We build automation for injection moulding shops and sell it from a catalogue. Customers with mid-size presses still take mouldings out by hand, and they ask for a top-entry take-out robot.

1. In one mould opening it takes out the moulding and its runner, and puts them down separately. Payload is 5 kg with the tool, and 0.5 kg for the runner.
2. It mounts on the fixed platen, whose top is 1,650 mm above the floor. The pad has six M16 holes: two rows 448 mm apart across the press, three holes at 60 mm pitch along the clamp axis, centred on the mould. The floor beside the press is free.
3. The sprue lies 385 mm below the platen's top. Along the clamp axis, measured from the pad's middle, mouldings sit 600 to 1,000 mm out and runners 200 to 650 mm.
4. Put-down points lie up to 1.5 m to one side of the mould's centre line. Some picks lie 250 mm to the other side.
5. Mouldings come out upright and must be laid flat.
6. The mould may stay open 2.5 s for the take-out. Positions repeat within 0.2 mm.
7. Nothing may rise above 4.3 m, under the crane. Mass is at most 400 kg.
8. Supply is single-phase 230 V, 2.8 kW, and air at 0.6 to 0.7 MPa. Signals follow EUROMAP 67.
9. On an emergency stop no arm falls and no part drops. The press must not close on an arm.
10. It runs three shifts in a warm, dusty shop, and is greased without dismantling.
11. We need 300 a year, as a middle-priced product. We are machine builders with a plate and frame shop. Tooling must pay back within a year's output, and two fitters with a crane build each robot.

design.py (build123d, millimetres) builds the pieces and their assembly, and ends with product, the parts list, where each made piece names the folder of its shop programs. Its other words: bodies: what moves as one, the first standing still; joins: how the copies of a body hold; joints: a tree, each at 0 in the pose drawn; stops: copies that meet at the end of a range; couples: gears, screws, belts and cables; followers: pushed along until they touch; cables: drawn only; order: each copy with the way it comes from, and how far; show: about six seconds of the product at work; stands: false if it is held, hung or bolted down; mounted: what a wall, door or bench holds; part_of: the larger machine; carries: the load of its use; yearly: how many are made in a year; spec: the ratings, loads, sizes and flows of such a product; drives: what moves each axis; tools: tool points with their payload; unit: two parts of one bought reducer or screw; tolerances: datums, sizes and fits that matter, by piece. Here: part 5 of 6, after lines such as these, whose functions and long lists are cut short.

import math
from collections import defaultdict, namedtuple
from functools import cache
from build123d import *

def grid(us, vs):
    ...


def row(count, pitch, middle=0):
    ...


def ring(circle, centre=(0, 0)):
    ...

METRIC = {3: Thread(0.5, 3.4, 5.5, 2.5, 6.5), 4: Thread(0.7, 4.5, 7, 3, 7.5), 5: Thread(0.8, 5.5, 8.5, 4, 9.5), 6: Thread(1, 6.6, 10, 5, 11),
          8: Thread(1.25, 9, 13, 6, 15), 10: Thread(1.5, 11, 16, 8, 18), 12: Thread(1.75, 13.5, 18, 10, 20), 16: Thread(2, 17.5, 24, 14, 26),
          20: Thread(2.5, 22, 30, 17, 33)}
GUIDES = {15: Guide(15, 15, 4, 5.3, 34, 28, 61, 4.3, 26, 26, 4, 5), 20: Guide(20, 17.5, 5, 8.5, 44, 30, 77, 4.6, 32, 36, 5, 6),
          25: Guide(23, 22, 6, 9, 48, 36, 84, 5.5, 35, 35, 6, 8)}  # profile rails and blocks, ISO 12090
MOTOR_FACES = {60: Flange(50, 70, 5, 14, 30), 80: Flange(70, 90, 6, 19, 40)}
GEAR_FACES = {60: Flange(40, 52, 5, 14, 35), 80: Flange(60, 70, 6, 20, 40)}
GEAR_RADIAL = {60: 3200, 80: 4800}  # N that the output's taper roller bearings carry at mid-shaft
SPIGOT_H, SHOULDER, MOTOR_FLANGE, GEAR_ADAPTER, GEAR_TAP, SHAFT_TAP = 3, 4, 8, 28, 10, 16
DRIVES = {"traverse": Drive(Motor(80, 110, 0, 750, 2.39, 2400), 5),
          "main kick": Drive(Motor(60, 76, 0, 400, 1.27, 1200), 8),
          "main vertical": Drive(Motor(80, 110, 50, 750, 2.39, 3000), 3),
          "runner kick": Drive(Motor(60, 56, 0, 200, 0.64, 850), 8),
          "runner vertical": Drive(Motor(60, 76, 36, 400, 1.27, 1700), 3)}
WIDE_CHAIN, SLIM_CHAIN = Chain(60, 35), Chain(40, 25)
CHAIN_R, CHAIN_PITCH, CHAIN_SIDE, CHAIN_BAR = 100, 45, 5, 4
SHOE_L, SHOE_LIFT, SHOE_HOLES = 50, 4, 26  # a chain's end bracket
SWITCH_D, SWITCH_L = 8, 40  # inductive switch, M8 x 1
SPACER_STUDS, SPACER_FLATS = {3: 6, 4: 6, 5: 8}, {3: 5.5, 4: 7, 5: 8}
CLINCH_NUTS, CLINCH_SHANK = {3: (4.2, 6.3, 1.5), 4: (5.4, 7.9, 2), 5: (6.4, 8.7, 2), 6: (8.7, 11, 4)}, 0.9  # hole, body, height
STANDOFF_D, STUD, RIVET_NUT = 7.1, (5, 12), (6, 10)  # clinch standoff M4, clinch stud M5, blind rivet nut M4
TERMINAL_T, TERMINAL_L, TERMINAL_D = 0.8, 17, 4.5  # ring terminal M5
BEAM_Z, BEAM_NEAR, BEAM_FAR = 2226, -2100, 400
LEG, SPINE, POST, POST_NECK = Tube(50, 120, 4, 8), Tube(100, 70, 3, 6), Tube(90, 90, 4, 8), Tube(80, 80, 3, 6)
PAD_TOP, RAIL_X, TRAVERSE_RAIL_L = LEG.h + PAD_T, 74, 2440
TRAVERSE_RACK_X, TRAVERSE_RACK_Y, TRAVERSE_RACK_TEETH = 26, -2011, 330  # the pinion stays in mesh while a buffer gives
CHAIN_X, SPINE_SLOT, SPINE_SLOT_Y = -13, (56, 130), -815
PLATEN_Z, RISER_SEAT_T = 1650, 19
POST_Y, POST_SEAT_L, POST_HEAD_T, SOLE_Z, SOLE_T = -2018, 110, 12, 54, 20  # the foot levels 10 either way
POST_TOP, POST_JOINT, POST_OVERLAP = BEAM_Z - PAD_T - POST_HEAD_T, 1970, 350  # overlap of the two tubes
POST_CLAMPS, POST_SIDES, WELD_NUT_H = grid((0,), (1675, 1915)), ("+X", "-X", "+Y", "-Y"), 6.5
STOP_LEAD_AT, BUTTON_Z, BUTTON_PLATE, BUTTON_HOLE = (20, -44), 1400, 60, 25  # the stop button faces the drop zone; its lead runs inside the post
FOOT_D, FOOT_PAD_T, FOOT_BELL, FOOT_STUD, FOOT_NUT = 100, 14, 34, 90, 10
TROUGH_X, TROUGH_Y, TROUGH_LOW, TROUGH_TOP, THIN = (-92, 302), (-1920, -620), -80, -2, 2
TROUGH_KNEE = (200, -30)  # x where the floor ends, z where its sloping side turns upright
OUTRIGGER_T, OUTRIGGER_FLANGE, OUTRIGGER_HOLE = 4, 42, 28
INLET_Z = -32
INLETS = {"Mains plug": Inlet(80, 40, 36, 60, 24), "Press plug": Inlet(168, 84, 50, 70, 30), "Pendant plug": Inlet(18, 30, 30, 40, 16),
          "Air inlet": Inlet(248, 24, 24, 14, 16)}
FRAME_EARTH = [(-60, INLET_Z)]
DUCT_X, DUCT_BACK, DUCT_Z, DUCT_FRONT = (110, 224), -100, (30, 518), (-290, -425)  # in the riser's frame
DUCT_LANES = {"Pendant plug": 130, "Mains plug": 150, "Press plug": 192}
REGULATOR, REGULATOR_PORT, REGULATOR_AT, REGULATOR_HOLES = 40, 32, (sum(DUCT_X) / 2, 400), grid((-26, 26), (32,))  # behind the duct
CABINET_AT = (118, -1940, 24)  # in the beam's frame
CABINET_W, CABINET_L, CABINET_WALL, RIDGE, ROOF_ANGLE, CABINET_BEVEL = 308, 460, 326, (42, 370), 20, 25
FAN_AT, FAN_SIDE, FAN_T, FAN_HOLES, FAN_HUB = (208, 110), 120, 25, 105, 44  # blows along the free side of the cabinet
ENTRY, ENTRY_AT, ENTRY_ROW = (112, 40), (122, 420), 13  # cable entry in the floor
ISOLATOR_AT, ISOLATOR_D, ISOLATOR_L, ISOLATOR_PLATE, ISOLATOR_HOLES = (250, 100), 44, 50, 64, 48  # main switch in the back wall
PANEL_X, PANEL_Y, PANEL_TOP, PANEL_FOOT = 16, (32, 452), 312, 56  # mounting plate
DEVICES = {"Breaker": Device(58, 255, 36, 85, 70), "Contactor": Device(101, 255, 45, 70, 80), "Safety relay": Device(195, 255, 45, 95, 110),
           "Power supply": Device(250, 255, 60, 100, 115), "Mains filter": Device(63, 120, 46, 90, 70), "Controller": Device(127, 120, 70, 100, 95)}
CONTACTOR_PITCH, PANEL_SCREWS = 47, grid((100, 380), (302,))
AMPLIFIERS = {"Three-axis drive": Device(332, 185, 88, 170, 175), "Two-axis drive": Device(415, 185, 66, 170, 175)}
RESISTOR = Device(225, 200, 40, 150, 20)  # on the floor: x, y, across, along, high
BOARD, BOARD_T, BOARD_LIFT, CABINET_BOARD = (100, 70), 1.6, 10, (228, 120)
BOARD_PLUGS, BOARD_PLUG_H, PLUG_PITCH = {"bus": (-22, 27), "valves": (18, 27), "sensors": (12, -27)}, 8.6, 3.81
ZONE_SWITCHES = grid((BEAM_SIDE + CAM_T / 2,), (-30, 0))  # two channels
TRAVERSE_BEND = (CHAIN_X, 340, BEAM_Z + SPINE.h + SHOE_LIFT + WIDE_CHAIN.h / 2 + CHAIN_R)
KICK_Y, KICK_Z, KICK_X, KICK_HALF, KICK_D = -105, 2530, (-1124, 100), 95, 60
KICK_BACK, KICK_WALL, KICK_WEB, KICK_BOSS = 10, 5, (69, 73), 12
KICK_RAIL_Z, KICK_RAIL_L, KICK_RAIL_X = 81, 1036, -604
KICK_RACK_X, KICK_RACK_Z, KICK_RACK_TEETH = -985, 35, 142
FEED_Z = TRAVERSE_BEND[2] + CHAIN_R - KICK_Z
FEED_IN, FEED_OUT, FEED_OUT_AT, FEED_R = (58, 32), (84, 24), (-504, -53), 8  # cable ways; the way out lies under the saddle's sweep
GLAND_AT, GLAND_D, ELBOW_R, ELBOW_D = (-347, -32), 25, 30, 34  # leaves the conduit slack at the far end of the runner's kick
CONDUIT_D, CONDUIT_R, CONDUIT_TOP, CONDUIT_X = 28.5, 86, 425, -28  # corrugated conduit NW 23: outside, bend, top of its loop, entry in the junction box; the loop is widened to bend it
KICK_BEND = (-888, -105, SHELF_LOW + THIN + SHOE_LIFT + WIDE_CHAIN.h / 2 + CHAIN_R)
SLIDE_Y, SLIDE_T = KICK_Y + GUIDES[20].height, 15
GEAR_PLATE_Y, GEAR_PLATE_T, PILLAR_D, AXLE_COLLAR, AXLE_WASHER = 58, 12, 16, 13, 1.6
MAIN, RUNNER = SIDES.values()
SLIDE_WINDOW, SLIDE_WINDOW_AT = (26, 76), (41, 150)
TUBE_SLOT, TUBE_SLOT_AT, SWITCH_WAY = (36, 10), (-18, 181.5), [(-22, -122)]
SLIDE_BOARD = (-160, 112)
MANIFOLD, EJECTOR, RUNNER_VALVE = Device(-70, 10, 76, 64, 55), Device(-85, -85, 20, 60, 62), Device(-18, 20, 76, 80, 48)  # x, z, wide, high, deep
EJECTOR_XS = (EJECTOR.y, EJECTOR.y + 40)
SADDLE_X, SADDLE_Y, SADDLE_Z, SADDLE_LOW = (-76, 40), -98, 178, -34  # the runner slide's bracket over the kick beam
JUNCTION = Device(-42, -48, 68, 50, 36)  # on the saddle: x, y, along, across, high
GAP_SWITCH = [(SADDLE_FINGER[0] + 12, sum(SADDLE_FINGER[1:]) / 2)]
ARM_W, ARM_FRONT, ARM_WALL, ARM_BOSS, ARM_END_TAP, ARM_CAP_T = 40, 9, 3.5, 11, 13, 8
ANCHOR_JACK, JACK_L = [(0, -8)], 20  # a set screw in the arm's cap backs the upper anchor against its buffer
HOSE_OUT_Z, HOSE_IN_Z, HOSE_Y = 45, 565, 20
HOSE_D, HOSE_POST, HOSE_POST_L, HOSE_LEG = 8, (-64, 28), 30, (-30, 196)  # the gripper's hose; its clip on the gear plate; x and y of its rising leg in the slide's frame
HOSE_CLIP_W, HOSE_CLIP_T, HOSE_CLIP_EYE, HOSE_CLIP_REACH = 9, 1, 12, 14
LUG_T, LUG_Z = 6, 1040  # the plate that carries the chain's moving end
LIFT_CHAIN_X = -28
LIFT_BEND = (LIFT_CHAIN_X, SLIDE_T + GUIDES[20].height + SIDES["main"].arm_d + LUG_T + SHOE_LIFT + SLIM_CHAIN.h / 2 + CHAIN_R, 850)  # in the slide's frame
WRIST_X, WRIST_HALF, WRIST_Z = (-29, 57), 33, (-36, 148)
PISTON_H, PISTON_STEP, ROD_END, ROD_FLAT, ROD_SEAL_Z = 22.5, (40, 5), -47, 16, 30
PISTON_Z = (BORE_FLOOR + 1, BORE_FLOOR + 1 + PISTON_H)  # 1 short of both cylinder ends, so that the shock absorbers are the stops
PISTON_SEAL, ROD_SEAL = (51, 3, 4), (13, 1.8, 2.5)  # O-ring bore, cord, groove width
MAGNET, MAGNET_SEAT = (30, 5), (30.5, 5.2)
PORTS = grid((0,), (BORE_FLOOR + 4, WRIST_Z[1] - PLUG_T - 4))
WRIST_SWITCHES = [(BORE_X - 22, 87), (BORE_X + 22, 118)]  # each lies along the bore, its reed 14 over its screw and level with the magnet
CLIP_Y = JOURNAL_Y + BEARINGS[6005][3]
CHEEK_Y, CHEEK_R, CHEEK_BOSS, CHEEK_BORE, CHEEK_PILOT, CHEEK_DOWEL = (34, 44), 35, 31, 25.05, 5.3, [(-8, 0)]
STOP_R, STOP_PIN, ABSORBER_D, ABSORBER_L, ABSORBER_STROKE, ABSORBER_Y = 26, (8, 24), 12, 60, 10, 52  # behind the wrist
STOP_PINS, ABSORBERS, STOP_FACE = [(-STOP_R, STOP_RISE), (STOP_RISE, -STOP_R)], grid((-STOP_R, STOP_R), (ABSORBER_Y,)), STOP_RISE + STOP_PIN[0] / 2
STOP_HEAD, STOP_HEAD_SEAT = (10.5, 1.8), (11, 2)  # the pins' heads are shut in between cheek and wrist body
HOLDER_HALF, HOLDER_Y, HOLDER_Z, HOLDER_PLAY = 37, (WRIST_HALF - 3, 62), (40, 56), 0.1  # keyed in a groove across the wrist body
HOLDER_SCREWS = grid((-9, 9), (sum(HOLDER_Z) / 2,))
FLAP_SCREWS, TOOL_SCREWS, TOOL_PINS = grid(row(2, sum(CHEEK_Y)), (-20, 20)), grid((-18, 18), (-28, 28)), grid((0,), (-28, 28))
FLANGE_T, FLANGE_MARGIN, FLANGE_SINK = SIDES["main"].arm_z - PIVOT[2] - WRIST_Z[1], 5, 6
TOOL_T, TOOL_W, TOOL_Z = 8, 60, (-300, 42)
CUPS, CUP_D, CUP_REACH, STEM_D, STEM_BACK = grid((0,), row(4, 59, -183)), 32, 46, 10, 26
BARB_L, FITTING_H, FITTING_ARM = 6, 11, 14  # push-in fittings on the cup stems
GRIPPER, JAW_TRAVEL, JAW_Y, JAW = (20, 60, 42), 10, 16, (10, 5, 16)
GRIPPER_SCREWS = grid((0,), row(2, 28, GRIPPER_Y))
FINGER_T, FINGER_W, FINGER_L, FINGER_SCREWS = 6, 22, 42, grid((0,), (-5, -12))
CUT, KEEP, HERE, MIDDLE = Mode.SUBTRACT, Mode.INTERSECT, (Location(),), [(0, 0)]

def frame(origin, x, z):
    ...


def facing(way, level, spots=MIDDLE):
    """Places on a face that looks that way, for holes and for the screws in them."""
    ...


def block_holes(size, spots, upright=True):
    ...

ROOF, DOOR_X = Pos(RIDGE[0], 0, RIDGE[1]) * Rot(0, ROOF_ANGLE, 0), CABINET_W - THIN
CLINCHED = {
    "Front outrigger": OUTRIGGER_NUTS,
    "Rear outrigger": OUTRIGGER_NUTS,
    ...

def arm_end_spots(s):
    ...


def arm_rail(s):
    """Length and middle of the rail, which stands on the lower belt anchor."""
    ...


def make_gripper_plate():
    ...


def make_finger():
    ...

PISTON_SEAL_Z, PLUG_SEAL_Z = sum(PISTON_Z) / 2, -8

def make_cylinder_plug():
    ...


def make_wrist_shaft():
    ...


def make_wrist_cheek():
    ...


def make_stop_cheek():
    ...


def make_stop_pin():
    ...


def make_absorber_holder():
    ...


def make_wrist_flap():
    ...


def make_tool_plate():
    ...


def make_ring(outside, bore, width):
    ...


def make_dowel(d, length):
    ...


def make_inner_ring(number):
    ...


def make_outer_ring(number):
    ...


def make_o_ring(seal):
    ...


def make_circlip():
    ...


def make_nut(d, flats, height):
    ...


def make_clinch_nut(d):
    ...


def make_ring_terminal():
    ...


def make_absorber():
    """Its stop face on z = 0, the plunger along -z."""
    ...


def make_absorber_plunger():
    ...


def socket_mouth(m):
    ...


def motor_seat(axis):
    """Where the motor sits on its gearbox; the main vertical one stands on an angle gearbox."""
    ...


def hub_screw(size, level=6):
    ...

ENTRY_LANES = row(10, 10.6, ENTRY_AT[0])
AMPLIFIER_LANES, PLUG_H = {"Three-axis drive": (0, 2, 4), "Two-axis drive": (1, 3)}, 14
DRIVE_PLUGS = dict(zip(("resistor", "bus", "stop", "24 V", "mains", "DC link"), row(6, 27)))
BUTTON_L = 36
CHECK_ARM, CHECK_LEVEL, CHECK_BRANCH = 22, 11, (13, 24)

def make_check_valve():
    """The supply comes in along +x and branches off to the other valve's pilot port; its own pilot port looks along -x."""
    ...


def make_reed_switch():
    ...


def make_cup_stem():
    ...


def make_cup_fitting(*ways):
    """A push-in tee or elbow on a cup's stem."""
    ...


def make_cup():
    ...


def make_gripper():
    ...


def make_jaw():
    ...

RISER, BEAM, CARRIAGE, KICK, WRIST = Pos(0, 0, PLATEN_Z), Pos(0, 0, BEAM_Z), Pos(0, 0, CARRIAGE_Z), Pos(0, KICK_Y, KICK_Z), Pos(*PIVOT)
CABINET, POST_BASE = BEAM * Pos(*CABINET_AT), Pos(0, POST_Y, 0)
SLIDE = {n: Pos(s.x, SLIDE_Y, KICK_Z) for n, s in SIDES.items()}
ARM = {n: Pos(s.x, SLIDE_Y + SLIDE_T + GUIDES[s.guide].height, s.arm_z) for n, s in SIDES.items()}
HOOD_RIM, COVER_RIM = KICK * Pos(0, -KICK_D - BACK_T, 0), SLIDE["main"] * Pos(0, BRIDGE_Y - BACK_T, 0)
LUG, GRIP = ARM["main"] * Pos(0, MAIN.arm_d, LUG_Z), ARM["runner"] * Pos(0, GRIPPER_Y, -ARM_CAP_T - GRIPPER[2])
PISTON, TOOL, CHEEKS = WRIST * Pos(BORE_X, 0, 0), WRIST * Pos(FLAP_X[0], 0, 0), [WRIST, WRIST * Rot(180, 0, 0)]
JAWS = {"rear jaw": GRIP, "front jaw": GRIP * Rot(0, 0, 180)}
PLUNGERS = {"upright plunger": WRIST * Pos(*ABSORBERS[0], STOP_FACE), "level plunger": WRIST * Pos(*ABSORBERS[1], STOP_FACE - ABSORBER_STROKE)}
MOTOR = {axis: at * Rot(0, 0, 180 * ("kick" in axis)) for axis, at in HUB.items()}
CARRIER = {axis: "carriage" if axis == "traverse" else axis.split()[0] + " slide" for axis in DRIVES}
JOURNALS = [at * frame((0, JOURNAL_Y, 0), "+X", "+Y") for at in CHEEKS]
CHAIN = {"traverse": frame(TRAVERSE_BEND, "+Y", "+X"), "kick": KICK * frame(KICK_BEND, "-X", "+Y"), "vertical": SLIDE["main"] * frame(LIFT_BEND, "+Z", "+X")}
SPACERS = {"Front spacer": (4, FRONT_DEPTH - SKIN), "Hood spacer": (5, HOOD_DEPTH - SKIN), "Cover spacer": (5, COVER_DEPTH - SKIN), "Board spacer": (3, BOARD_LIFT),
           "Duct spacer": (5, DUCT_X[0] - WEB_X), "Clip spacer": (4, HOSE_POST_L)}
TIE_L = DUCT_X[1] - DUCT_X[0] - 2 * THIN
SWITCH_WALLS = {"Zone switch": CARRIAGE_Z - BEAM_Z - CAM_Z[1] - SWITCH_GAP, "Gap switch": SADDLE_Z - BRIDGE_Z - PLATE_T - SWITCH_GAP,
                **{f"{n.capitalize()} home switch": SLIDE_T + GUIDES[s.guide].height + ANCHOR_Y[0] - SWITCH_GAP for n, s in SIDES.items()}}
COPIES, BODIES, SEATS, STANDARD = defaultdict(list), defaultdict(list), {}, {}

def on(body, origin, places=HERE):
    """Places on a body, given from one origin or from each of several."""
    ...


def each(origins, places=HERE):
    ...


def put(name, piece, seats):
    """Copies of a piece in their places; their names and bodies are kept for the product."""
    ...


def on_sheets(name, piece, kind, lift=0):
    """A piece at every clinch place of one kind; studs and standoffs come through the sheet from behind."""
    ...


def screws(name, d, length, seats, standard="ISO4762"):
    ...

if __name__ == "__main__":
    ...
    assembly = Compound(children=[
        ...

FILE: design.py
        *put("Piston magnet", make_ring(MAGNET[0], 0, MAGNET[1]), on("wrist piston", PISTON * Pos(0, 0, PISTON_Z[1] - MAGNET_SEAT[1]))),  # Piston magnet
        *put("Piston seal", make_o_ring(PISTON_SEAL), on("wrist piston", PISTON * Pos(0, 0, PISTON_SEAL_Z))),  # Piston seal
        *put("Rod seal", make_o_ring(ROD_SEAL), on("wrist piston", PISTON * Pos(0, 0, ROD_SEAL_Z))),  # Rod seal
        *put("Cylinder plug", make_cylinder_plug(), on("main arm", PISTON * Pos(0, 0, WRIST_Z[1]))),  # Cylinder plug
        *put("Plug seal", make_o_ring(PISTON_SEAL), on("main arm", PISTON * Pos(0, 0, WRIST_Z[1] + PLUG_SEAL_Z))),  # Plug seal
        *put("Check valve", make_check_valve(), on("main arm", WRIST, facing("+X", WRIST_X[1], PORTS))),  # Check valve
        *put("Wrist switch", make_reed_switch(), on("main arm", WRIST, facing("+Y", WRIST_HALF, WRIST_SWITCHES))),  # Wrist switch
        *screws("Wrist switch screw", 3, 10, on("main arm", WRIST, facing("+Y", WRIST_HALF + 5, WRIST_SWITCHES))),  # Wrist switch screw
        *put("Wrist shaft", make_wrist_shaft(), on("wrist", WRIST * frame((0, 0, 0), "+X", "+Y"))),  # Wrist shaft
        *put("Wrist inner ring", make_inner_ring(6005), on("wrist", JOURNALS)),  # Wrist inner ring
        *put("Wrist outer ring", make_outer_ring(6005), on("main arm", JOURNALS)),  # Wrist outer ring
        *put("Circlip", make_circlip(), on("main arm", CHEEKS, facing("+Y", CLIP_Y))),  # Circlip
        *put("Stop cheek", make_stop_cheek(), on("wrist", CHEEKS[0])),  # Stop cheek
        *put("Wrist cheek", make_wrist_cheek(), on("wrist", CHEEKS[1])),  # Wrist cheek
        *put("Stop pin", make_stop_pin(), on("wrist", WRIST, facing("+Y", CHEEK_Y[0] + STOP_HEAD_SEAT[1], STOP_PINS))),  # Stop pin
        *put("Absorber holder", make_absorber_holder(), on("main arm", WRIST)),  # Absorber holder
        *screws("Holder screw", 6, 40, on("main arm", WRIST, facing("+Y", HOLDER_Y[1], HOLDER_SCREWS))),  # Holder screw
        *put("Shock absorber", make_absorber(), on("main arm", WRIST, facing("+Z", STOP_FACE, ABSORBERS))),  # Shock absorber
        *put("Absorber plunger", make_absorber_plunger(), each(PLUNGERS)),  # Absorber plunger
        *put("Absorber nut", make_nut(ABSORBER_D, 18, 6), on("main arm", WRIST, facing("+Z", HOLDER_Z[1], ABSORBERS))),  # Absorber nut
        *put("Cheek dowel", make_dowel(5, 16), on("wrist", CHEEKS, facing("+Y", WRIST_HALF - 8, CHEEK_DOWEL))),  # Cheek dowel
        *screws("Cheek screw", 6, 20, on("wrist", CHEEKS, facing("+Y", CHEEK_Y[1]))),  # Cheek screw
        *put("Wrist flap", make_wrist_flap(), on("wrist", TOOL)),  # Wrist flap
        *screws("Flap screw", 5, 16, on("wrist", TOOL, facing("-X", FLANGE_SINK, FLAP_SCREWS))),  # Flap screw
        *put("Tool pin", make_dowel(6, 14), on("wrist", TOOL, facing("-X", 8, TOOL_PINS))),  # Tool pin
        *put("Tool plate", make_tool_plate(), on("wrist", TOOL)),  # Tool plate
        *screws("Tool screw", 6, 20, on("wrist", TOOL, facing("-X", -TOOL_T, TOOL_SCREWS))),  # Tool screw
        *put("Cup stem", make_cup_stem(), on("wrist", TOOL, facing("-X", -TOOL_T, CUPS))),  # Cup stem
        *put("Cup nut", make_nut(STEM_D, 16, 5), on("wrist", TOOL, facing("+X", 0, CUPS))),  # Cup nut
        *put("Suction cup", make_cup(), on("wrist", TOOL, facing("-X", -TOOL_T, CUPS))),  # Suction cup
        *put("Cup tee", make_cup_fitting("+Y", "-Y"), on("wrist", TOOL, facing("+X", STEM_BACK - TOOL_T - BARB_L, CUPS[1:]))),  # Cup tee
        *put("Cup elbow", make_cup_fitting("+Y"), on("wrist", TOOL, facing("+X", STEM_BACK - TOOL_T - BARB_L, CUPS[:1]))),  # Cup elbow

        *put("Gripper plate", make_gripper_plate(), on("runner arm", ARM["runner"])),  # Gripper plate
        *screws("Gripper plate screw", 5, 16, on("runner arm", ARM["runner"], facing("-Z", -ARM_CAP_T, arm_end_spots(RUNNER)))),  # Gripper plate screw
        *put("Gripper", make_gripper(), on("runner arm", GRIP)),  # Gripper
        *screws("Gripper screw", 4, 16, on("runner arm", ARM["runner"], facing("+Z", 0, GRIPPER_SCREWS))),  # Gripper screw
        *put("Gripper jaw", make_jaw(), each(JAWS)),  # Gripper jaw
        *put("Finger", make_finger(), each(JAWS, [Pos(0, JAW_Y, 0)])),  # Finger
        *screws("Finger screw", 3, 10, each(JAWS, facing("+Y", JAW_Y + JAW[1], FINGER_SCREWS))),  # Finger screw

        *on_sheets("Clinch nut M3", make_clinch_nut(3), 3),  # Clinch nut M3
        *on_sheets("Clinch nut M4", make_clinch_nut(4), 4),  # Clinch nut M4
        *on_sheets("Clinch nut M5", make_clinch_nut(5), 5),  # Clinch nut M5
        *on_sheets("Clinch nut M6", make_clinch_nut(6), 6),  # Clinch nut M6
        *on_sheets("Panel standoff", make_ring(STANDOFF_D, 4, PANEL_X - THIN), "standoff"),  # Panel standoff
        *on_sheets("Earth stud", make_ring(STUD[0], 0, STUD[1]), "stud"),  # Earth stud
        *on_sheets("Earth terminal", make_ring_terminal(), "stud", THIN),  # Earth terminal
        *on_sheets("Earth nut", make_nut(5, 8, 4.7), "stud", THIN + TERMINAL_T),  # Earth nut
    ])


# ---------------------------------------------------------------- Cables and air tubes
def way(body, origin, *corners):
    """Corners (x, y, z) or (x, y, z, radius) of a cable's way on one body."""
    return [(body, (origin * Pos(*c[:3])).position, c[3] if len(c) > 3 else None) for c in corners]


def cable(d, finish, *ways):
    """A cable along its corners, each rounded to a little over three diameters."""
    corners = [c for w in ways for c in w]
    runs = [b[1] - a[1] for a, b in zip(corners, corners[1:])]
    cuts = [0, *((r or 3.3 * d) * math.tan(math.radians(a.get_angle(b)) / 2) for (_, _, r), a, b in zip(corners[1:], runs, runs[1:])), 0]
    through = []
    for k, run in enumerate(runs):
        along, share = run.normalized(), min(1, run.length / (cuts[k] + cuts[k + 1] or 1))
        start, end = corners[k][1] + along * cuts[k] * share, corners[k + 1][1] - along * cuts[k + 1] * share
        stations = [(corners[k][0], start), (corners[k + 1][0], end)] if (end - start).length > 1 else [(corners[k][0], start)]
        through += [[body, [round(v, 2) for v in at], [round(v, 4) for v in along]] for body, at in stations]
    return {"d": d, "finish": finish, "through": through}


def bend(chain, lane, layer=0):
    """Round a chain's bend, from its fixed leg to its moving leg."""
    r = CHAIN_R + layer
    return way(f"{chain} chain", CHAIN[chain], (r, -r, lane, r), (r, r, lane, r))


MOTOR_LEAD, STOP_LEAD, SIGNAL, AIR, BLACK, EARTH = "orange rubber", "yellow rubber", "dark grey rubber", "#3f7fd0 plastic", "black rubber", "#8fb400 plastic"
LANES, LAYER, TROUGH_RUN, ENTRY_RUN = row(5, 9.8), 5.5, TROUGH_LOW + 18, TROUGH_KNEE[1] + 8
CELL_LANES, SHELF_LANES, ARM_LANES = (-26, -35, -42.5, -49.5), row(4, 10)[::-1], row(4, 7)
CLUSTER, EARTH_LANE, ELBOW_MOUTH = grid((-1, 1), (-1, 1)), ENTRY_LANES[7], GLAND_AT[0] + ELBOW_R


def from_drive(name, lane):
    d, x = AMPLIFIERS[name], ENTRY_LANES[lane]
    return way("frame", CABINET, (x, d.y, d.z - d.h / 2 - PLUG_H), (x, d.y, 56), (x, ENTRY_AT[1], 30)) + under_cabinet(lane)


def from_terminal(lane, x, y, z, shift=0, tier=0):
    down = ENTRY_LANES[lane] + shift
    corners = (x, y, z), (205, y, z), (205, y + 30, 45), (down, 350, 45), (down, ENTRY_AT[1] + tier * ENTRY_ROW, 45 + tier * ENTRY_ROW)
    return way("frame", CABINET, *corners) + under_cabinet(lane, shift, tier)


def under_cabinet(lane, shift=0, tier=0):
    x, y, z = CABINET_AT[0] + ENTRY_LANES[lane] + shift, CABINET_AT[1] + ENTRY_AT[1] + tier * ENTRY_ROW, ENTRY_RUN + tier * ENTRY_ROW
    return way("frame", BEAM, (x, y, z), (x, y + 180, z))


def from_inlet(name, turn_y, shift=0):
    x = INLETS[name].x + shift
    return way("frame", BEAM, (x, TROUGH_Y[1] - 2 * OUTRIGGER_T, INLET_Z), (x, turn_y, INLET_Z))


def traverse_run(lane, layer, shift=0, start_y=-1020):
    """Up through the spine, along the traverse chain and off its moving end."""
    x, z = CHAIN_X + LANES[lane] + shift, TROUGH_RUN + LAYER - layer
    return (way("frame", BEAM, (x, start_y, z), (x, SPINE_SLOT_Y - 45 + layer, z), (x, SPINE_SLOT_Y + 35 + layer, TRAVERSE_BEND[2] - BEAM_Z - CHAIN_R - layer))
            + bend("traverse", LANES[lane] + shift, layer))


def kick_run(lane):
    """Through the kick beam's middle cell, out on the shelf through the middle of the opening, and along the kick chain."""
    x, y, z, cell, wall = FEED_OUT_AT[0] - 20 + 11 * lane, KICK_BEND[1] + SHELF_LANES[lane], FEED_Z - LAYER, CELL_LANES[lane], KICK_WALL / 2 - KICK_D
    shelf = KICK_BEND[2] - CHAIN_R
    low = shelf + (FEED_OUT_AT[1] - shelf) * (cell - y) / (wall - y)
    return (traverse_run(lane, -LAYER) + way("carriage", KICK, (CHAIN_X + LANES[lane], cell, z), (x + 120, cell, z), (x, cell, low), (x, y, shelf))
            + bend("kick", SHELF_LANES[lane]))


def off_kick_chain(lane, x, *corners):
    return kick_run(lane) + way("main slide", SLIDE["main"], (x, KICK_Y + KICK_BEND[1] - SLIDE_Y + SHELF_LANES[lane], CHAIN_TOP), *corners)


def runner_run(lane):
    """Through the kick beam's middle cell and up into the conduit, the motor leads on the outside of the elbow's bend."""
    (dx, dy), z = CLUSTER[lane], FEED_Z + LAYER
    x, y, r = GLAND_AT[0] + 4 * dx, GLAND_AT[1] - 4.8 * dy, ELBOW_R - 4 * dx
    return traverse_run(lane, LAYER) + way("carriage", KICK, (CHAIN_X + LANES[lane], CELL_LANES[lane], z), (x, y, z), (x, y, KICK_HALF + r, r), (ELBOW_MOUTH + 10, y, KICK_HALF + r))


def to_motor(axis, straight=32):
    x, y, z = socket_mouth(DRIVES[axis].motor)
    return way(CARRIER[axis], MOTOR[axis], (x, y, z + straight), (x, y, z))


def arm_run(lane, *start):
    """From the valve plate over the bridge, through the upright chain and down inside the main arm."""
    (du, dv), x, z = (3.1 * c for c in CLUSTER[lane]), TUBE_SLOT_AT[0] + ARM_LANES[lane], TUBE_SLOT_AT[1]
    (wx, wz), leg = (SLIDE_WINDOW_AT[0] + du, SLIDE_WINDOW_AT[1] + 18 + dv), LIFT_CHAIN_X + ARM_LANES[lane]
    back, inside = MAIN.arm_d + LUG_T + SHOE_LIFT + SLIM_CHAIN.h / 2, MAIN.arm_d / 2 - dv
    return (way("main slide", COVER_RIM, *start, (x, -30, z)) + way("main slide", SLIDE["main"], (x, -130, z), (wx, -60, wz), (wx, 220, wz), (leg, LIFT_BEND[1] + CHAIN_R, wz + 40))
            + bend("vertical", ARM_LANES[lane])
            + way("main arm", ARM["main"], (leg, back, HOSE_IN_Z + 52), (du, back, HOSE_IN_Z + dv), (du, inside, HOSE_IN_Z + dv), (du, inside, HOSE_OUT_Z - dv), (du, back + 8, HOSE_OUT_Z - dv)))


def terminal(name, row_way, shift=0):
    """A terminal in the upper (1) or lower (-1) row of a device on a DIN rail."""
    d = DEVICES[name]
    return PANEL_X + d.depth - 18, d.y + shift, d.z + row_way * (d.h / 2 - 8)


def drive_plug(name, plug):
    d = AMPLIFIERS[name]
    return PANEL_X + d.depth + 8, d.y - 8, d.z + DRIVE_PLUGS[plug]


def isolator(side, out=0):
    """The main switch's line (-1) or load (1) terminals."""
    return ISOLATOR_AT[0], CABINET_L - ISOLATOR_L - out, ISOLATOR_AT[1] + 12 * side

def board_plug(name, shift=0):
    return PANEL_X + BOARD_LIFT + BOARD_T + BOARD_PLUG_H, CABINET_BOARD[0] + BOARD_PLUGS[name][0] + shift, CABINET_BOARD[1] + BOARD_PLUGS[name][1]


def board_pin(name, pin):
    """A pin of an eight-pole plug, counted from 1."""
    return board_plug(name, row(8, PLUG_PITCH)[pin - 1])


def slide_plug(name, shift=0, out=0):
    return SLIDE_BOARD[0] + BOARD_PLUGS[name][0] + shift, -BOARD_LIFT - BOARD_T - max(out, BOARD_PLUG_H), SLIDE_BOARD[1] + BOARD_PLUGS[name][1]


def jumper(d, finish, a, b, out=150):
    """A lead in the cabinet, looped in front of the devices."""
    out = max(out, a[0] + 4 * d, b[0] + 4 * d)
    return cable(d, finish, way("frame", CABINET, a, (out, *a[1:]), (out, *b[1:]), b))


def valve_port(k, out=0):
    return row(4, MANIFOLD.w / 4, MANIFOLD.y)[k], 15 - MANIFOLD.depth, MANIFOLD.z + MANIFOLD.h / 2 + 8 + out


def runner_port(k, out=0):
    v = RUNNER_VALVE
    return row(4, v.w / 4, v.y)[k], SADDLE_Y + 15 - v.depth, v.z + v.h / 2 + 8 + out


def supply(name, d, finish):
    """From the press, up the duct beside the riser."""
    i, x = INLETS[name], DUCT_LANES[name]
    mouth = TROUGH_Y[1] + i.depth + 18
    return cable(d, finish, way("frame", BEAM, (i.x, mouth, INLET_Z), (i.x, mouth + 25, INLET_Z), (x, -385, INLET_Z, 90), (x, -240, PLATEN_Z - BEAM_Z)))


def regulator_port(side, z):
    """Out of the regulator's left (-1) or right (1) side, and on to a height."""
    (x, level), y = REGULATOR_AT, DUCT_BACK + REGULATOR / 2
    return way("frame", RISER, (x + side * REGULATOR_PORT, y, level), *[(x + side * (REGULATOR_PORT + 35), y, height) for height in (level, z)])


def off_terminal(at):
    return way("frame", at, (TERMINAL_L, 0, TERMINAL_D / 2), (TERMINAL_L + 12, 0, TERMINAL_D / 2), (TERMINAL_L + 12, 0, 30))


def off_stud(sheet, k=0):
    return off_terminal((CABINET * ROOF if sheet == "Cabinet lid" else CABINET) * CLINCHED[sheet]["stud"][k] * Pos(0, 0, THIN))


def wrist_port(k):
    x, z = WRIST_X[1] + CHECK_LEVEL, PORTS[k][1]
    return way("main arm", WRIST, (x, 62, z + 45), (x, 62, z), (x, CHECK_ARM, z))


def pilot_tube(k):
    """From one check valve's supply to the other's pilot port."""
    x, (y, out), (_, start), (_, end) = WRIST_X[1], CHECK_BRANCH, PORTS[k], PORTS[1 - k]
    loop, front = x + out + 16 + 5 * k, -CHECK_ARM - 22
    return cable(4, AIR, way("main arm", WRIST, (x + out, y, start), (loop, y, start), (loop, front, end), (x + CHECK_LEVEL, front, end), (x + CHECK_LEVEL, -CHECK_ARM, end)))


def reed_lead(k, drop=0):
    return WRIST_SWITCHES[k][0], WRIST_HALF + 2.5, WRIST_SWITCHES[k][1] - 4 - drop


def zone_lead(k):
    (x, y), shift = ZONE_SWITCHES[k], row(2, 4.4)[k]
    return cable(4, STOP_LEAD, from_terminal(6, *terminal("Safety relay", -1, 15), shift), traverse_run(4, -LAYER, shift),
                 way("carriage", CARRIAGE, (CHAIN_X + LANES[4] + shift, 70, 96), (x + 5 - 5 * k, 60, 96), (x, y, 76 - 12 * k), (x, y, SWITCH_L - SWITCH_WALLS["Zone switch"])))


def button_lead():
    """Out of the cabinet, through both outriggers and down inside the post."""
    (x, z), lane, y = STOP_LEAD_AT, ENTRY_LANES[5], ENTRY_AT[1] - ENTRY_ROW
    start = terminal("Safety relay", -1, -15)
    return cable(5, STOP_LEAD, way("frame", CABINET, start, (170, *start[1:]), (170, start[1], 36), (lane, 350, 36), (lane, y, 36), (lane, y, -62)),
                 way("frame", BEAM, (x, CABINET_AT[1] + y, z), (x, POST_Y, z)),
                 way("frame", POST_BASE, (x, 0, POST_JOINT - POST_OVERLAP - 40), (0, -20, BUTTON_Z), (0, POST.w / 2 - BUTTON_L, BUTTON_Z)))


def gripper_hose():
    """Air to the gripper and its switch's lead. It hangs from its clip in a loop behind the arm, whose bend follows the lift at half its speed."""
    clip = HOSE_POST[0] + HOSE_CLIP_REACH, GEAR_PLATE_Y + GEAR_PLATE_T + HOSE_POST_L + HOSE_CLIP_EYE / 2
    r, top = math.dist(clip, HOSE_LEG) / 2, RUNNER.arm_l + 60
    low, leg_y = HOSE_POST[1] - 30 - RUNNER.lift[1] / 2 - r, HOSE_LEG[1] - SLIDE_T - GUIDES[RUNNER.guide].height
    return cable(HOSE_D, BLACK, way("runner slide", SLIDE["runner"], (BOX_X - 26, -30, BOX_TOP), (BOX_X - 26, -30, BOX_TOP + 36), (-80, clip[1], BOX_TOP + 36),
                                    (*clip, HOSE_POST[1] + 50), (*clip, low, r), (*HOSE_LEG, low, r)),
                 way("runner arm", ARM["runner"], (HOSE_LEG[0], leg_y, top, r), (0, HOSE_Y, top, r), (0, HOSE_Y, HOSE_OUT_Z - 2), (0, 80, HOSE_OUT_Z - 2)),
                 way("runner arm", GRIP, (0, 70, 26), (0, GRIPPER[1] / 2 + 10, 26)))


CHAIN_TOP, BOX_TOP = KICK_BEND[2] + CHAIN_R, SADDLE_Z + JUNCTION.depth
BOX_X, BOX_Y, BOX_Z, VACUUM_X = JUNCTION.y, JUNCTION.z, SADDLE_Z + JUNCTION.depth / 2, STEM_BACK - TOOL_T - BARB_L + FITTING_H
EJECTOR_TOP, EJECTOR_Y = EJECTOR.z + EJECTOR.h / 2, 12 - EJECTOR.depth
# Supply rails
#   200 to 230 V, 14 A from the press: mains plug, lockable main switch, 16 A breaker, filter, two contactors in series, both servo drives. The drives share a
#   DC link, and through it the braking resistor.
#   Earth: from the mains plug a lead to the beam and one to the mounting plate's first stud, and from its other studs a lead each to body, door and lid.
#   24 V 10 A from the power supply (fed after the filter): controller and pendant 1.5 A, both drives' logic 1.6 A and their brakes 0.8 A, safety relay with
#   contactor coils and zone switches 0.6 A, both boards with valves and switches 1.2 A, fan 0.3 A.
#   Air, 0.49 MPa, from the filter-regulator and the Y at the inlet plate: 8 mm tube to the manifold and ejectors, 6 mm tube to the runner valve.
#   The second ejector and two of the manifold's valves are spare circuits for other tools.
# Motors: one 9 mm hybrid cable each (4 x 1.0 mm2 with earth for 13 A peak, brake pair, encoder pair). The three-axis drive feeds main kick, main vertical and
#   traverse, the two-axis drive runner kick and runner vertical; each drive switches its vertical axis's brake and reads the absolute encoders.
# Cabinet board: gap and grip switches, runner valve, fan. Slide board, on the RS-485 and 24 V cable: manifold with its pressure switch, both ejectors with
#   their vacuum switches, both wrist switches. The home switches and the wrist valve's feed have cores of their own in these cables, which pass the boards by.
# Pendant: it hangs on the press, outside the guard, and its cable ends at the pendant plug. Its data go to the controller; its stop button, enabling switch and
#   reset go to the safety relay.
# Mould area free: the safety relay closes this contact of the EUROMAP 67 cable only while both zone switches see their cam, 700 or more from the mould's centre
#   line, or while both home switches see their raised arms and the encoders agree. A dead switch or a broken lead opens it, and so does a switch that fails to
#   drop once in every cycle.
# Stop, category 1: the buttons on post, pendant and press, and the gates of press and drop zone, reach the safety relay on two channels. Its instant contacts
#   have the drives brake under power and cut the wrist valve's feed: the valve centres, and the check valves lock the wrist. After 0.4 s its delayed contacts
#   drop both contactors and the torque-off inputs, and the brakes fall in. Without power the drives short the motors' windings. Vacuum and gripper stay on,
#   so that no part drops, and check valves shut in both if the air fails. The robot works only inside that guard.
CABLES = [
    supply("Mains plug", 14, BLACK), supply("Press plug", 24, BLACK), supply("Pendant plug", 8, BLACK), cable(10, BLACK, regulator_port(-1, 0)),
    cable(10, BLACK, regulator_port(1, BEAM_Z + INLET_Z - PLATEN_Z),
          way("frame", BEAM, *[(INLETS["Air inlet"].x, TROUGH_Y[1] + INLETS["Air inlet"].depth + off, INLET_Z) for off in (90, 18)])),
    cable(10, BLACK, way("frame", CABINET, isolator(-1), isolator(-1, 70), (ENTRY_LANES[8], 330, 45), (ENTRY_LANES[8], ENTRY_AT[1], 45)), under_cabinet(8), from_inlet("Mains plug", -900)[::-1]),
    cable(6, BLACK, way("frame", CABINET, isolator(1), isolator(1, 40), (ISOLATOR_AT[0], *terminal("Breaker", -1)[1:]), terminal("Breaker", -1))),
    cable(8, SIGNAL, from_terminal(9, *terminal("Controller", -1, 5), tier=1), from_inlet("Pendant plug", -900)[::-1]),
    button_lead(),
    cable(10, SIGNAL, from_terminal(9, *terminal("Safety relay", -1, -5)), from_inlet("Press plug", -900)[::-1]),
    cable(3, EARTH, from_inlet("Mains plug", TROUGH_Y[1] - 34, -8), off_terminal(BEAM * facing("-Y", TROUGH_Y[1] - OUTRIGGER_T, FRAME_EARTH)[0])[::-1]),
    cable(3, EARTH, off_stud("Mounting plate"), way("frame", CABINET, (110, 150, 26), (EARTH_LANE, 340, 26), (EARTH_LANE, ENTRY_AT[1] - 8, 26), (EARTH_LANE, ENTRY_AT[1] - 8, -68)),
          from_inlet("Mains plug", -900, 8)[::-1]),
    cable(3, EARTH, off_stud("Mounting plate", 1), off_stud("Cabinet body")[::-1]),
    cable(3, EARTH, off_stud("Mounting plate", 2), way("frame", CABINET, (150, 150, 50), (260, 50, 120)), off_stud("Cabinet door")[::-1]),
    cable(3, EARTH, off_stud("Mounting plate", 3), way("frame", CABINET, (175, 215, 50), (250, 90, 200)), off_stud("Cabinet lid")[::-1]),
    jumper(6, BLACK, terminal("Breaker", 1), terminal("Mains filter", -1, 5), 130),
    jumper(6, BLACK, terminal("Mains filter", 1, -5), terminal("Contactor", -1), 110),
    jumper(6, BLACK, terminal("Contactor", 1), terminal("Contactor", 1, CONTACTOR_PITCH), 100),
    jumper(6, BLACK, terminal("Contactor", -1, CONTACTOR_PITCH), drive_plug("Three-axis drive", "mains")),
    *[jumper(d, finish, drive_plug("Three-axis drive", plug), drive_plug("Two-axis drive", plug))
      for plug, d, finish in (("mains", 6, BLACK), ("DC link", 6, BLACK), ("24 V", 4, "red rubber"), ("stop", 4, STOP_LEAD), ("bus", 5, SIGNAL))],
    jumper(4, "red rubber", terminal("Power supply", -1, 20), drive_plug("Three-axis drive", "24 V")),
    jumper(5, BLACK, terminal("Mains filter", 1, 10), terminal("Power supply", 1), 160),
    jumper(4, "red rubber", terminal("Power supply", -1, -10), terminal("Controller", 1, 20)),
    jumper(4, "red rubber", terminal("Power supply", -1, 10), terminal("Safety relay", 1, 5)),
    jumper(3, STOP_LEAD, terminal("Safety relay", 1, -5), terminal("Contactor", 1, 15)),
    jumper(3, STOP_LEAD, terminal("Safety relay", 1, -5), terminal("Contactor", 1, CONTACTOR_PITCH + 10), 140),
    jumper(4, STOP_LEAD, terminal("Safety relay", -1, 5), drive_plug("Three-axis drive", "stop")),
    jumper(5, SIGNAL, terminal("Controller", -1, 20), drive_plug("Three-axis drive", "bus")),
    jumper(5, SIGNAL, terminal("Controller", 1, -10), board_plug("bus"), 125),
    jumper(6, SIGNAL, terminal("Safety relay", -1, -5), terminal("Controller", 1, 5), 170),  # the press's mould and ejector signals, and the encoders' "arms up"
    jumper(5, STOP_LEAD, terminal("Safety relay", 1, 15), terminal("Controller", -1, -10), 180),  # the safety cores of the pendant's and the main slide's cables
    jumper(3, STOP_LEAD, terminal("Safety relay", -1, 15), board_plug("sensors", 6), 140),  # the runner home switch's core
    jumper(3, SIGNAL, board_plug("valves", 9), board_plug("sensors", 6), 60),  # the runner valve's cores join the runner unit's cable
    cable(5, BLACK, way("frame", CABINET, drive_plug("Three-axis drive", "resistor"), (RESISTOR.y, *drive_plug("Three-axis drive", "resistor")[1:]),
                        (RESISTOR.y + 12, 310, 14), (RESISTOR.y + 12, RESISTOR.z + RESISTOR.h / 2, 14))),
    *[cable(2, finish, way("frame", CABINET, board_pin("sensors", pin), (120, *board_pin("sensors", pin)[1:]), (120, board_pin("sensors", pin)[1], z),
                           (120, 15, z), (FAN_AT[0] - FAN_SIDE / 2, 15, z)))
      for pin, z, finish in ((8, FAN_AT[1] + 2, "red rubber"), (7, FAN_AT[1] - 2, BLACK))],  # the fan runs from the plug's 24 V and ground pins

    cable(9, MOTOR_LEAD, from_drive("Three-axis drive", 4), traverse_run(4, LAYER), way("carriage", KICK, (CHAIN_X + LANES[4], 10, FEED_Z + LAYER)), to_motor("traverse", 56)),
    cable(9, MOTOR_LEAD, from_drive("Three-axis drive", 0), off_kick_chain(1, SLIDE_WINDOW_AT[0], (SLIDE_WINDOW_AT[0], 42, CHAIN_TOP)), to_motor("main kick")),
    cable(9, MOTOR_LEAD, from_drive("Three-axis drive", 2), off_kick_chain(0, 10, (10, -14, CHAIN_TOP), (10, -14, 286), (-150, -14, 304), (-150, 70, 330)), to_motor("main vertical", 60)),
    cable(7, SIGNAL, from_terminal(5, *terminal("Controller", -1, -10)), off_kick_chain(2, -5, (-5, -230, CHAIN_TOP)),
          way("main slide", COVER_RIM, slide_plug("bus", out=34), slide_plug("bus"))),
    cable(8, AIR, from_inlet("Air inlet", -1020), off_kick_chain(3, 6, (6, -224, CHAIN_TOP)), way("main slide", COVER_RIM, valve_port(3, 40), valve_port(3))),
    zone_lead(0), zone_lead(1),
    cable(9, MOTOR_LEAD, from_drive("Two-axis drive", 1), runner_run(0)),
    cable(9, MOTOR_LEAD, from_drive("Two-axis drive", 3), runner_run(1)),
    cable(6, SIGNAL, from_terminal(7, *board_plug("sensors", 6)), runner_run(2)),
    cable(6, AIR, from_inlet("Air inlet", -1020, 4), runner_run(3)),

    cable(6, AIR, arm_run(3, valve_port(2), valve_port(2, 30)), wrist_port(1)),
    cable(6, AIR, arm_run(2, valve_port(1), valve_port(1, 30)), wrist_port(0)),
    cable(6, "red rubber", arm_run(1, (EJECTOR_XS[1] + EJECTOR.w / 2, EJECTOR_Y, EJECTOR.z), (-10, EJECTOR_Y, EJECTOR.z), (-16, -70, 100)),
          way("main arm", WRIST, (0, 76, 90), (0, 76, -10)), way("wrist", TOOL, (VACUUM_X + 4, 70, -62), (VACUUM_X, 0, -62), (VACUUM_X, 0, CUPS[-1][1] + FITTING_ARM))),
    *[cable(6, "red rubber", way("wrist", TOOL, (VACUUM_X, 0, low + FITTING_ARM), (VACUUM_X, 0, high - FITTING_ARM))) for (_, low), (_, high) in zip(CUPS, CUPS[1:])],
    cable(4, SIGNAL, arm_run(0, slide_plug("sensors", 6), slide_plug("sensors", 6, 50)),
          way("main arm", WRIST, (-28, 54, 170), (-28, *reed_lead(0, 16)[1:]), reed_lead(0, 16), reed_lead(0))),
    cable(3, SIGNAL, way("main arm", WRIST, reed_lead(0), reed_lead(0, 18), reed_lead(1, 40), reed_lead(1))),
    pilot_tube(0), pilot_tube(1),
    cable(3, STOP_LEAD, way("main slide", COVER_RIM, slide_plug("bus", 6), slide_plug("bus", 6, 66), (MANIFOLD.y - 28, -78, MANIFOLD.z), (MANIFOLD.y - 28, -MANIFOLD.depth, MANIFOLD.z))),  # the wrist valve's feed
    cable(4, SIGNAL, way("main slide", COVER_RIM, slide_plug("valves"), slide_plug("valves", out=66), (MANIFOLD.y - 10, -78, MANIFOLD.z), (MANIFOLD.y - 10, -MANIFOLD.depth, MANIFOLD.z))),
    *[cable(4, SIGNAL, way("main slide", COVER_RIM, slide_plug("valves", shift), slide_plug("valves", shift, 76), (x, -88, EJECTOR.z), (x, -EJECTOR.depth, EJECTOR.z)))
      for x, shift in zip(EJECTOR_XS, (-7, 7))],
    *[cable(3, SIGNAL, way("main slide", COVER_RIM, slide_plug("sensors", shift), slide_plug("sensors", shift, 84), (-118 + shift, -95, 78), (x, -94, d.z - 16), (x, -d.depth, d.z - 16)))
      for x, d, shift in ((EJECTOR_XS[0], EJECTOR, -3), (EJECTOR_XS[1], EJECTOR, 1), (MANIFOLD.y + 10, MANIFOLD, 11))],  # vacuum and pressure switches
    *[cable(6, AIR, way("main slide", COVER_RIM, (x, EJECTOR_Y, MANIFOLD.z - MANIFOLD.h / 2), (x, EJECTOR_Y, EJECTOR_TOP))) for x in EJECTOR_XS],
    cable(4, SIGNAL, way("main slide", COVER_RIM, slide_plug("bus", -6), slide_plug("bus", -6, 36), (-122, -28, 78), (-122, -28, -39), (SWITCH_WAY[0][0], -28, -39), (SWITCH_WAY[0][0], -28, SWITCH_WAY[0][1])),
          way("main slide", SLIDE["main"], (SWITCH_WAY[0][0], -150, SWITCH_WAY[0][1]), (MAIN.switch[0], -60, MAIN.switch[1]), (MAIN.switch[0], SWITCH_WALLS["Main home switch"] - SWITCH_L, MAIN.switch[1]))),

    cable(CONDUIT_D, BLACK, way("carriage", KICK, (ELBOW_MOUTH, GLAND_AT[1], KICK_HALF + ELBOW_R), (-36, GLAND_AT[1], KICK_HALF + ELBOW_R, CONDUIT_R), (-76, -30, CONDUIT_TOP, CONDUIT_R)),
          way("runner slide", SLIDE["runner"], (-150, BOX_Y, CONDUIT_TOP, CONDUIT_R), (CONDUIT_X, BOX_Y, BOX_TOP + 28, CONDUIT_R), (CONDUIT_X, BOX_Y, BOX_TOP))),  # the runner unit's four lines fill 44% of it
    cable(9, MOTOR_LEAD, way("runner slide", SLIDE["runner"], (BOX_X + JUNCTION.w / 2, -36, BOX_Z), (RUNNER.motor[0], -36, BOX_Z), (RUNNER.motor[0], 36, BOX_Z - 20)), to_motor("runner kick")),
    cable(9, MOTOR_LEAD, way("runner slide", SLIDE["runner"], (BOX_X - 24, BOX_Y + JUNCTION.h / 2, BOX_Z), (BOX_X - 24, 0, BOX_Z), (RUNNER.pulley[0], 50, BOX_Z - 20)), to_motor("runner vertical")),
    cable(6, AIR, way("runner slide", SLIDE["runner"], (BOX_X + 12, BOX_Y - JUNCTION.h / 2, BOX_Z), (BOX_X + 12, SADDLE_Y - 33, BOX_Z), runner_port(1, 32), runner_port(1))),
    cable(6, AIR, way("runner slide", SLIDE["runner"], (BOX_X - 12, BOX_Y - JUNCTION.h / 2, BOX_Z), (BOX_X - 12, SADDLE_Y - 33, BOX_Z), runner_port(0, 32), runner_port(0))),
    cable(4, SIGNAL, way("runner slide", SLIDE["runner"], (BOX_X, BOX_Y - JUNCTION.h / 2, BOX_Z + 8), (BOX_X, SADDLE_Y - 20, BOX_Z + 8), runner_port(3, 32), runner_port(3))),
    cable(3, SIGNAL, way("runner slide", SLIDE["runner"], (BOX_X - JUNCTION.w / 2, BOX_Y, BOX_Z + 8), (*GAP_SWITCH[0], BOX_Z + 8), (*GAP_SWITCH[0], SADDLE_Z + SWITCH_L - SWITCH_WALLS["Gap switch"]))),
    cable(4, SIGNAL, way("runner slide", SLIDE["runner"], (RUNNER_VALVE.y + 20, SADDLE_Y - 30, -20), (RUNNER_VALVE.y + 20, SADDLE_Y - 30, -42), (RUNNER.switch[0], -190, -42),
                         (RUNNER.switch[0], -190, RUNNER.switch[1]), (RUNNER.switch[0], SWITCH_WALLS["Runner home switch"] - SWITCH_L, RUNNER.switch[1]))),
    gripper_hose(),
]


# ---------------------------------------------------------------- Parts list
PAINT, GREEN, ANODISED, DARK = "#1d2024 paint", "#6c9c1c paint", "aluminium", "#2a2c30 paint"
STEEL, SHEET, PLATE, BENT, PROFILE, GEAR_STEEL = "mild steel S235", "steel DC01", "aluminium 6061-T6", "aluminium 5052-H32", "aluminium 6063-T6", "case-hardening steel 16MnCr5"


def made(material, finish, *names):
    return {name: {"folder": name.lower().replace(" ", "_"), "material": material, "finish": finish} for name in names}


def bought(what, material, finish, grams=None, threads=()):
    return {"bought": what, "material": material, "finish": finish, **({"grams": round(grams)} if grams else {}), **({"threads": list(threads)} if threads else {})}


def threads(places, d, length, male=False, pitch=None):
    return [{"male": male, "d": d, "pitch": pitch or METRIC[d].pitch, "from": list(at.position), "to": list((at * Pos(0, 0, -length)).position)} for at in places]


def guide_block(size, grams):
    holes = facing("+Z", GUIDES[size].height, block_holes(size, MIDDLE, upright=False))
    return bought(f"ball guide block, size {size}, with wipers and grease nipple", "bearing steel 100Cr6", "steel", grams, threads(holes, GUIDES[size].tap, GUIDES[size].tap_depth))


def servo_parts(axis):
    (m, ratio), name = DRIVES[axis], axis.capitalize()
    out, face, angled = GEAR_FACES[m.size], MOTOR_FACES[m.size], axis == "main vertical"
    motor = f"AC servo motor 230 V {m.watts} W, {m.torque} N m, flange {m.size}, absolute encoder" + ", 24 V spring brake" * bool(m.brake)
    gearbox = "angle " * angled + f"planetary gearbox {ratio}:1, size {m.size}, for {m.watts} W, output on taper rollers for {GEAR_RADIAL[m.size]} N radial"
    grams = 4400 if angled else {60: 900, 80: 2100}[m.size]
    taps = threads(facing("+Z", 0, ring(out.circle)), out.screw, GEAR_TAP) + threads([motor_seat(axis) * at for at in facing("-Z", 0, ring(face.circle))], face.screw, GEAR_TAP)
    return {f"{name} motor": bought(motor, PLATE, "black paint", 0.3 * m.grams), f"{name} stator": bought(motor, "copper", "copper", (0.25 if m.brake else 0.45) * m.grams),
            f"{name} rotor": bought(motor, "steel C45", "steel", 0.2 * m.grams), f"{name} encoder": bought(motor, "PBT-GF30", "black plastic", 0.05 * m.grams),
            **({f"{name} brake": bought(motor, "steel C45", "blackened steel", 0.2 * m.grams)} if m.brake else {}),
            f"{name} gearbox": bought(gearbox, "steel C45", "blackened steel", 0.75 * grams, taps),
            f"{name} gear input": bought(gearbox, GEAR_STEEL, "steel", 0.1 * grams, threads(hub_screw(m.size, 0), 4, GEAR_TAP)),
            f"{name} gear output": bought(gearbox, GEAR_STEEL, "steel", 0.15 * grams, threads(facing("+Z", out.shaft_l), out.screw, SHAFT_TAP))}


def buffer(b, holds):
    return bought(f"polyurethane buffer {b.d} x {b.length} on a steel plate, M{b.thread}", "TPU", "black rubber", threads=holds)


ABSORBER = f"hydraulic shock absorber M12 x 1, stroke {ABSORBER_STROKE}, 16 J, with stop face, return spring and a guided plunger for 15 degrees of side load"
AIR_GRIPPER = "air gripper, 16 bore cylinder, spring-opened jaws on a rack, 20 stroke, with grip sensor"
PIECES = {
    **made(STEEL, PAINT, "Riser foot", "Riser shell", "Riser web", "Riser head", "Beam spine", "Beam leg", "Rail pad", "Rack pad", "Bulkhead", "Riser seat", "Post seat",
           "Zone cam", "Post", "Post neck", "Post head", "Front outrigger", "Rear outrigger", "Inlet plate", "Tow bracket", "Bridge", "Saddle"),
    **made("structural steel S355", PAINT, "End plate"),
    **made(SHEET, PAINT, "Trough", "Trough lid", "Drop duct", "Duct cover", "Cabinet body", "Cabinet front wall", "Cabinet back wall", "Cabinet door"),
    **made(SHEET, GREEN, "Chain shelf"),
    **made("galvanised steel DX51D", "zinc steel", "Mounting plate"),
    **made(BENT, GREEN, "Cabinet lid", "Hood crown", "Slide crown"),
    **made(BENT, DARK, "Hood back", "Valve plate", "Chain mast"),
    **made("ABS V0", "#25282d plastic", "Cabinet front", "Hood", "Slide cover"),
    **made(PROFILE, GREEN, "Kick beam"),
    **made(PLATE, GREEN, "Kick cap"),
    **made(PROFILE, "#55585e aluminium", "Main arm", "Runner arm"),
    **made(PLATE, DARK, "Kick bracket", "Carriage plate", "Main slide plate", "Runner slide plate", "Main gear plate", "Runner gear plate", "Chain lug", "Mast spar"),
    **made(PLATE, ANODISED, "Main stop bar", "Runner stop bar", "Idler", "Pillar", "Belt anchor", "Belt clamp", "Main arm cap", "Runner arm cap", "Wrist flange",
           "Wrist body", "Wrist piston", "Cylinder plug", "Wrist cheek", "Wrist flap", "Tool plate", "Gripper plate"),
    **made(GEAR_STEEL, "steel", "Traverse pinion", "Kick pinion", "Wrist shaft"),
    **made(GEAR_STEEL, "blackened steel", "Wrist rack", "Stop pin"),
    **made("free-cutting steel 11SMnPb30", "blackened steel", "Idler axle"),
    **made("phosphor bronze", "bronze", "Rack bush"),
    **made("steel C45", "zinc steel", "Stop cheek"),
    **made(STEEL, "zinc steel", "Large end washer", "Small end washer", "Finger", "Home flag"),
    **made("FR4", "green", "IO board"),
    "Post sole": {**made(STEEL, PAINT, "Post sole")["Post sole"], "threads": threads(facing("+Z", SOLE_T), 20, SOLE_T)},
    "Absorber holder": {**made(PLATE, ANODISED, "Absorber holder")["Absorber holder"],
                        "threads": threads(facing("+Z", HOLDER_Z[1], ABSORBERS), ABSORBER_D, HOLDER_Z[1] - HOLDER_Z[0], pitch=1)},
    **{name: {"bought": what} for name, what in STANDARD.items()},
    "Platen bolt": {"bought": "ISO4762 M16x50", "hosted": True},
    **{name: {"bought": STANDARD.get(name), "finish": "blackened steel"} for name in ("End plate screw", "Front screw", "Hood screw", "Cover screw", "Post bolt", "Beam bolt")},
    "Foot nut": {"bought": "ISO4035 M20"}, "Cup nut": {"bought": "ISO4035 M10x1"}, "Idler washer": {"bought": "ISO7089 M6"},
    "Bracket dowel": {"bought": "ISO2338 6x20"}, "Cheek dowel": {"bought": "ISO2338 5x16"}, "Tool pin": {"bought": "ISO2338 6x14"},
    "Stop bar dowel": {"bought": "ISO2338 8x20"}, "Jack screw": {"bought": f"ISO4026 M8x{JACK_L}"}, "Absorber nut": {"bought": "ISO4035 M12x1"}, "Earth nut": {"bought": "ISO4032 M5"},
    "Earth stud": {"bought": "STUD M5x12"}, "Panel standoff": {"bought": "STANDOFF M4x14", "finish": "blackened steel"},
    **{f"Clinch nut M{d}": {"bought": f"CLINCH M{d}"} for d in CLINCH_NUTS},
    "Rivet nut": bought("knurled blind rivet nut M4, flush head", STEEL, "zinc steel", threads=threads(facing("+Z", RIVET_NUT[1]), 4, RIVET_NUT[1])),
    "Post pin": bought("spring pin ISO 8752 12 x 90", "spring steel", "blackened steel"),
    **dict.fromkeys(("Earth terminal", "Frame terminal"), bought("serrated ring terminal M5, 2.5 mm2", "copper", "nickel")),
    "Shock absorber": bought(ABSORBER, "steel C45", "blackened steel", 38, threads(facing("+Z", ABSORBER_L), ABSORBER_D, ABSORBER_L, male=True, pitch=1)),
    "Absorber plunger": bought(ABSORBER, "stainless steel 420", "steel", 4),
    "Cup tee": bought("push-in tee, 6 mm", "PBT-GF30", "black plastic"), "Cup elbow": bought("push-in elbow, 6 mm", "PBT-GF30", "black plastic"),
    "Duct tie": bought(f"hexagon spacer M5 x {TIE_L}, tapped at both ends", "free-cutting steel 11SMnPb30", "blackened steel", threads=threads(facing("-Z", 0) + facing("+Z", TIE_L), 5, 10)),
    "Idler inner ring": {"bought": "BEARING 6900"}, "Idler outer ring": {"bought": "BEARING 6900"},
    "Wrist inner ring": {"bought": "BEARING 6005"}, "Wrist outer ring": {"bought": "BEARING 6005"},
    "Piston seal": {"bought": "ORING 51x3"}, "Plug seal": {"bought": "ORING 51x3"}, "Rod seal": {"bought": "ORING 13x1.8"}, "Piston magnet": {"bought": "MAGNET 30x5"},
    "Weld nut": bought("weld nut DIN 929 M8", STEEL, PAINT, threads=threads(facing("+Z", WELD_NUT_H), 8, WELD_NUT_H)),
    "Circlip": {**bought("circlip DIN 472 47 x 1.75", "spring steel", "blackened steel"), "flexible": True},
    "Large key": bought("parallel key DIN 6885 6 x 6 x 28", "steel C45", "steel"), "Small key": bought("parallel key DIN 6885 5 x 5 x 25", "steel C45", "steel"),
    **{name: bought(f"hexagon spacer M{d} x {length:g}", "free-cutting steel 11SMnPb30", "zinc steel",
                    threads=threads(HERE, d, SPACER_STUDS[d], male=True) + threads([Pos(0, 0, length)], d, 2 * d)) for name, (d, length) in SPACERS.items()},
    "Levelling foot": bought("machine foot 100 with rubber pad, M20", "steel C45", "zinc steel", threads=threads([Pos(0, 0, FOOT_STUD)], 20, FOOT_STUD - FOOT_BELL, male=True)),
    "Foot pad": bought("machine foot 100 with rubber pad, M20", "rubber NBR", "black rubber"),
    **{name: bought(f"profile rail, size {size}, {length:g} long", "bearing steel 100Cr6", "steel") for name, size, length in (
        ("Traverse rail", 25, TRAVERSE_RAIL_L), ("Kick rail", 20, KICK_RAIL_L), ("Main arm rail", 20, arm_rail(MAIN)[0]), ("Runner arm rail", 15, arm_rail(RUNNER)[0]))},
    "Traverse block": guide_block(25, 450), "Kick block": guide_block(20, 300), "Main arm block": guide_block(20, 300), "Runner arm block": guide_block(15, 180),
    "Traverse rack": bought(f"hardened rack, module 2, 24 x 24, {TRAVERSE_RACK_TEETH} teeth", "steel C45", "steel"),
    "Kick rack": bought(f"hardened rack, module 2, 24 x 24, {KICK_RACK_TEETH} teeth", "steel C45", "steel"),
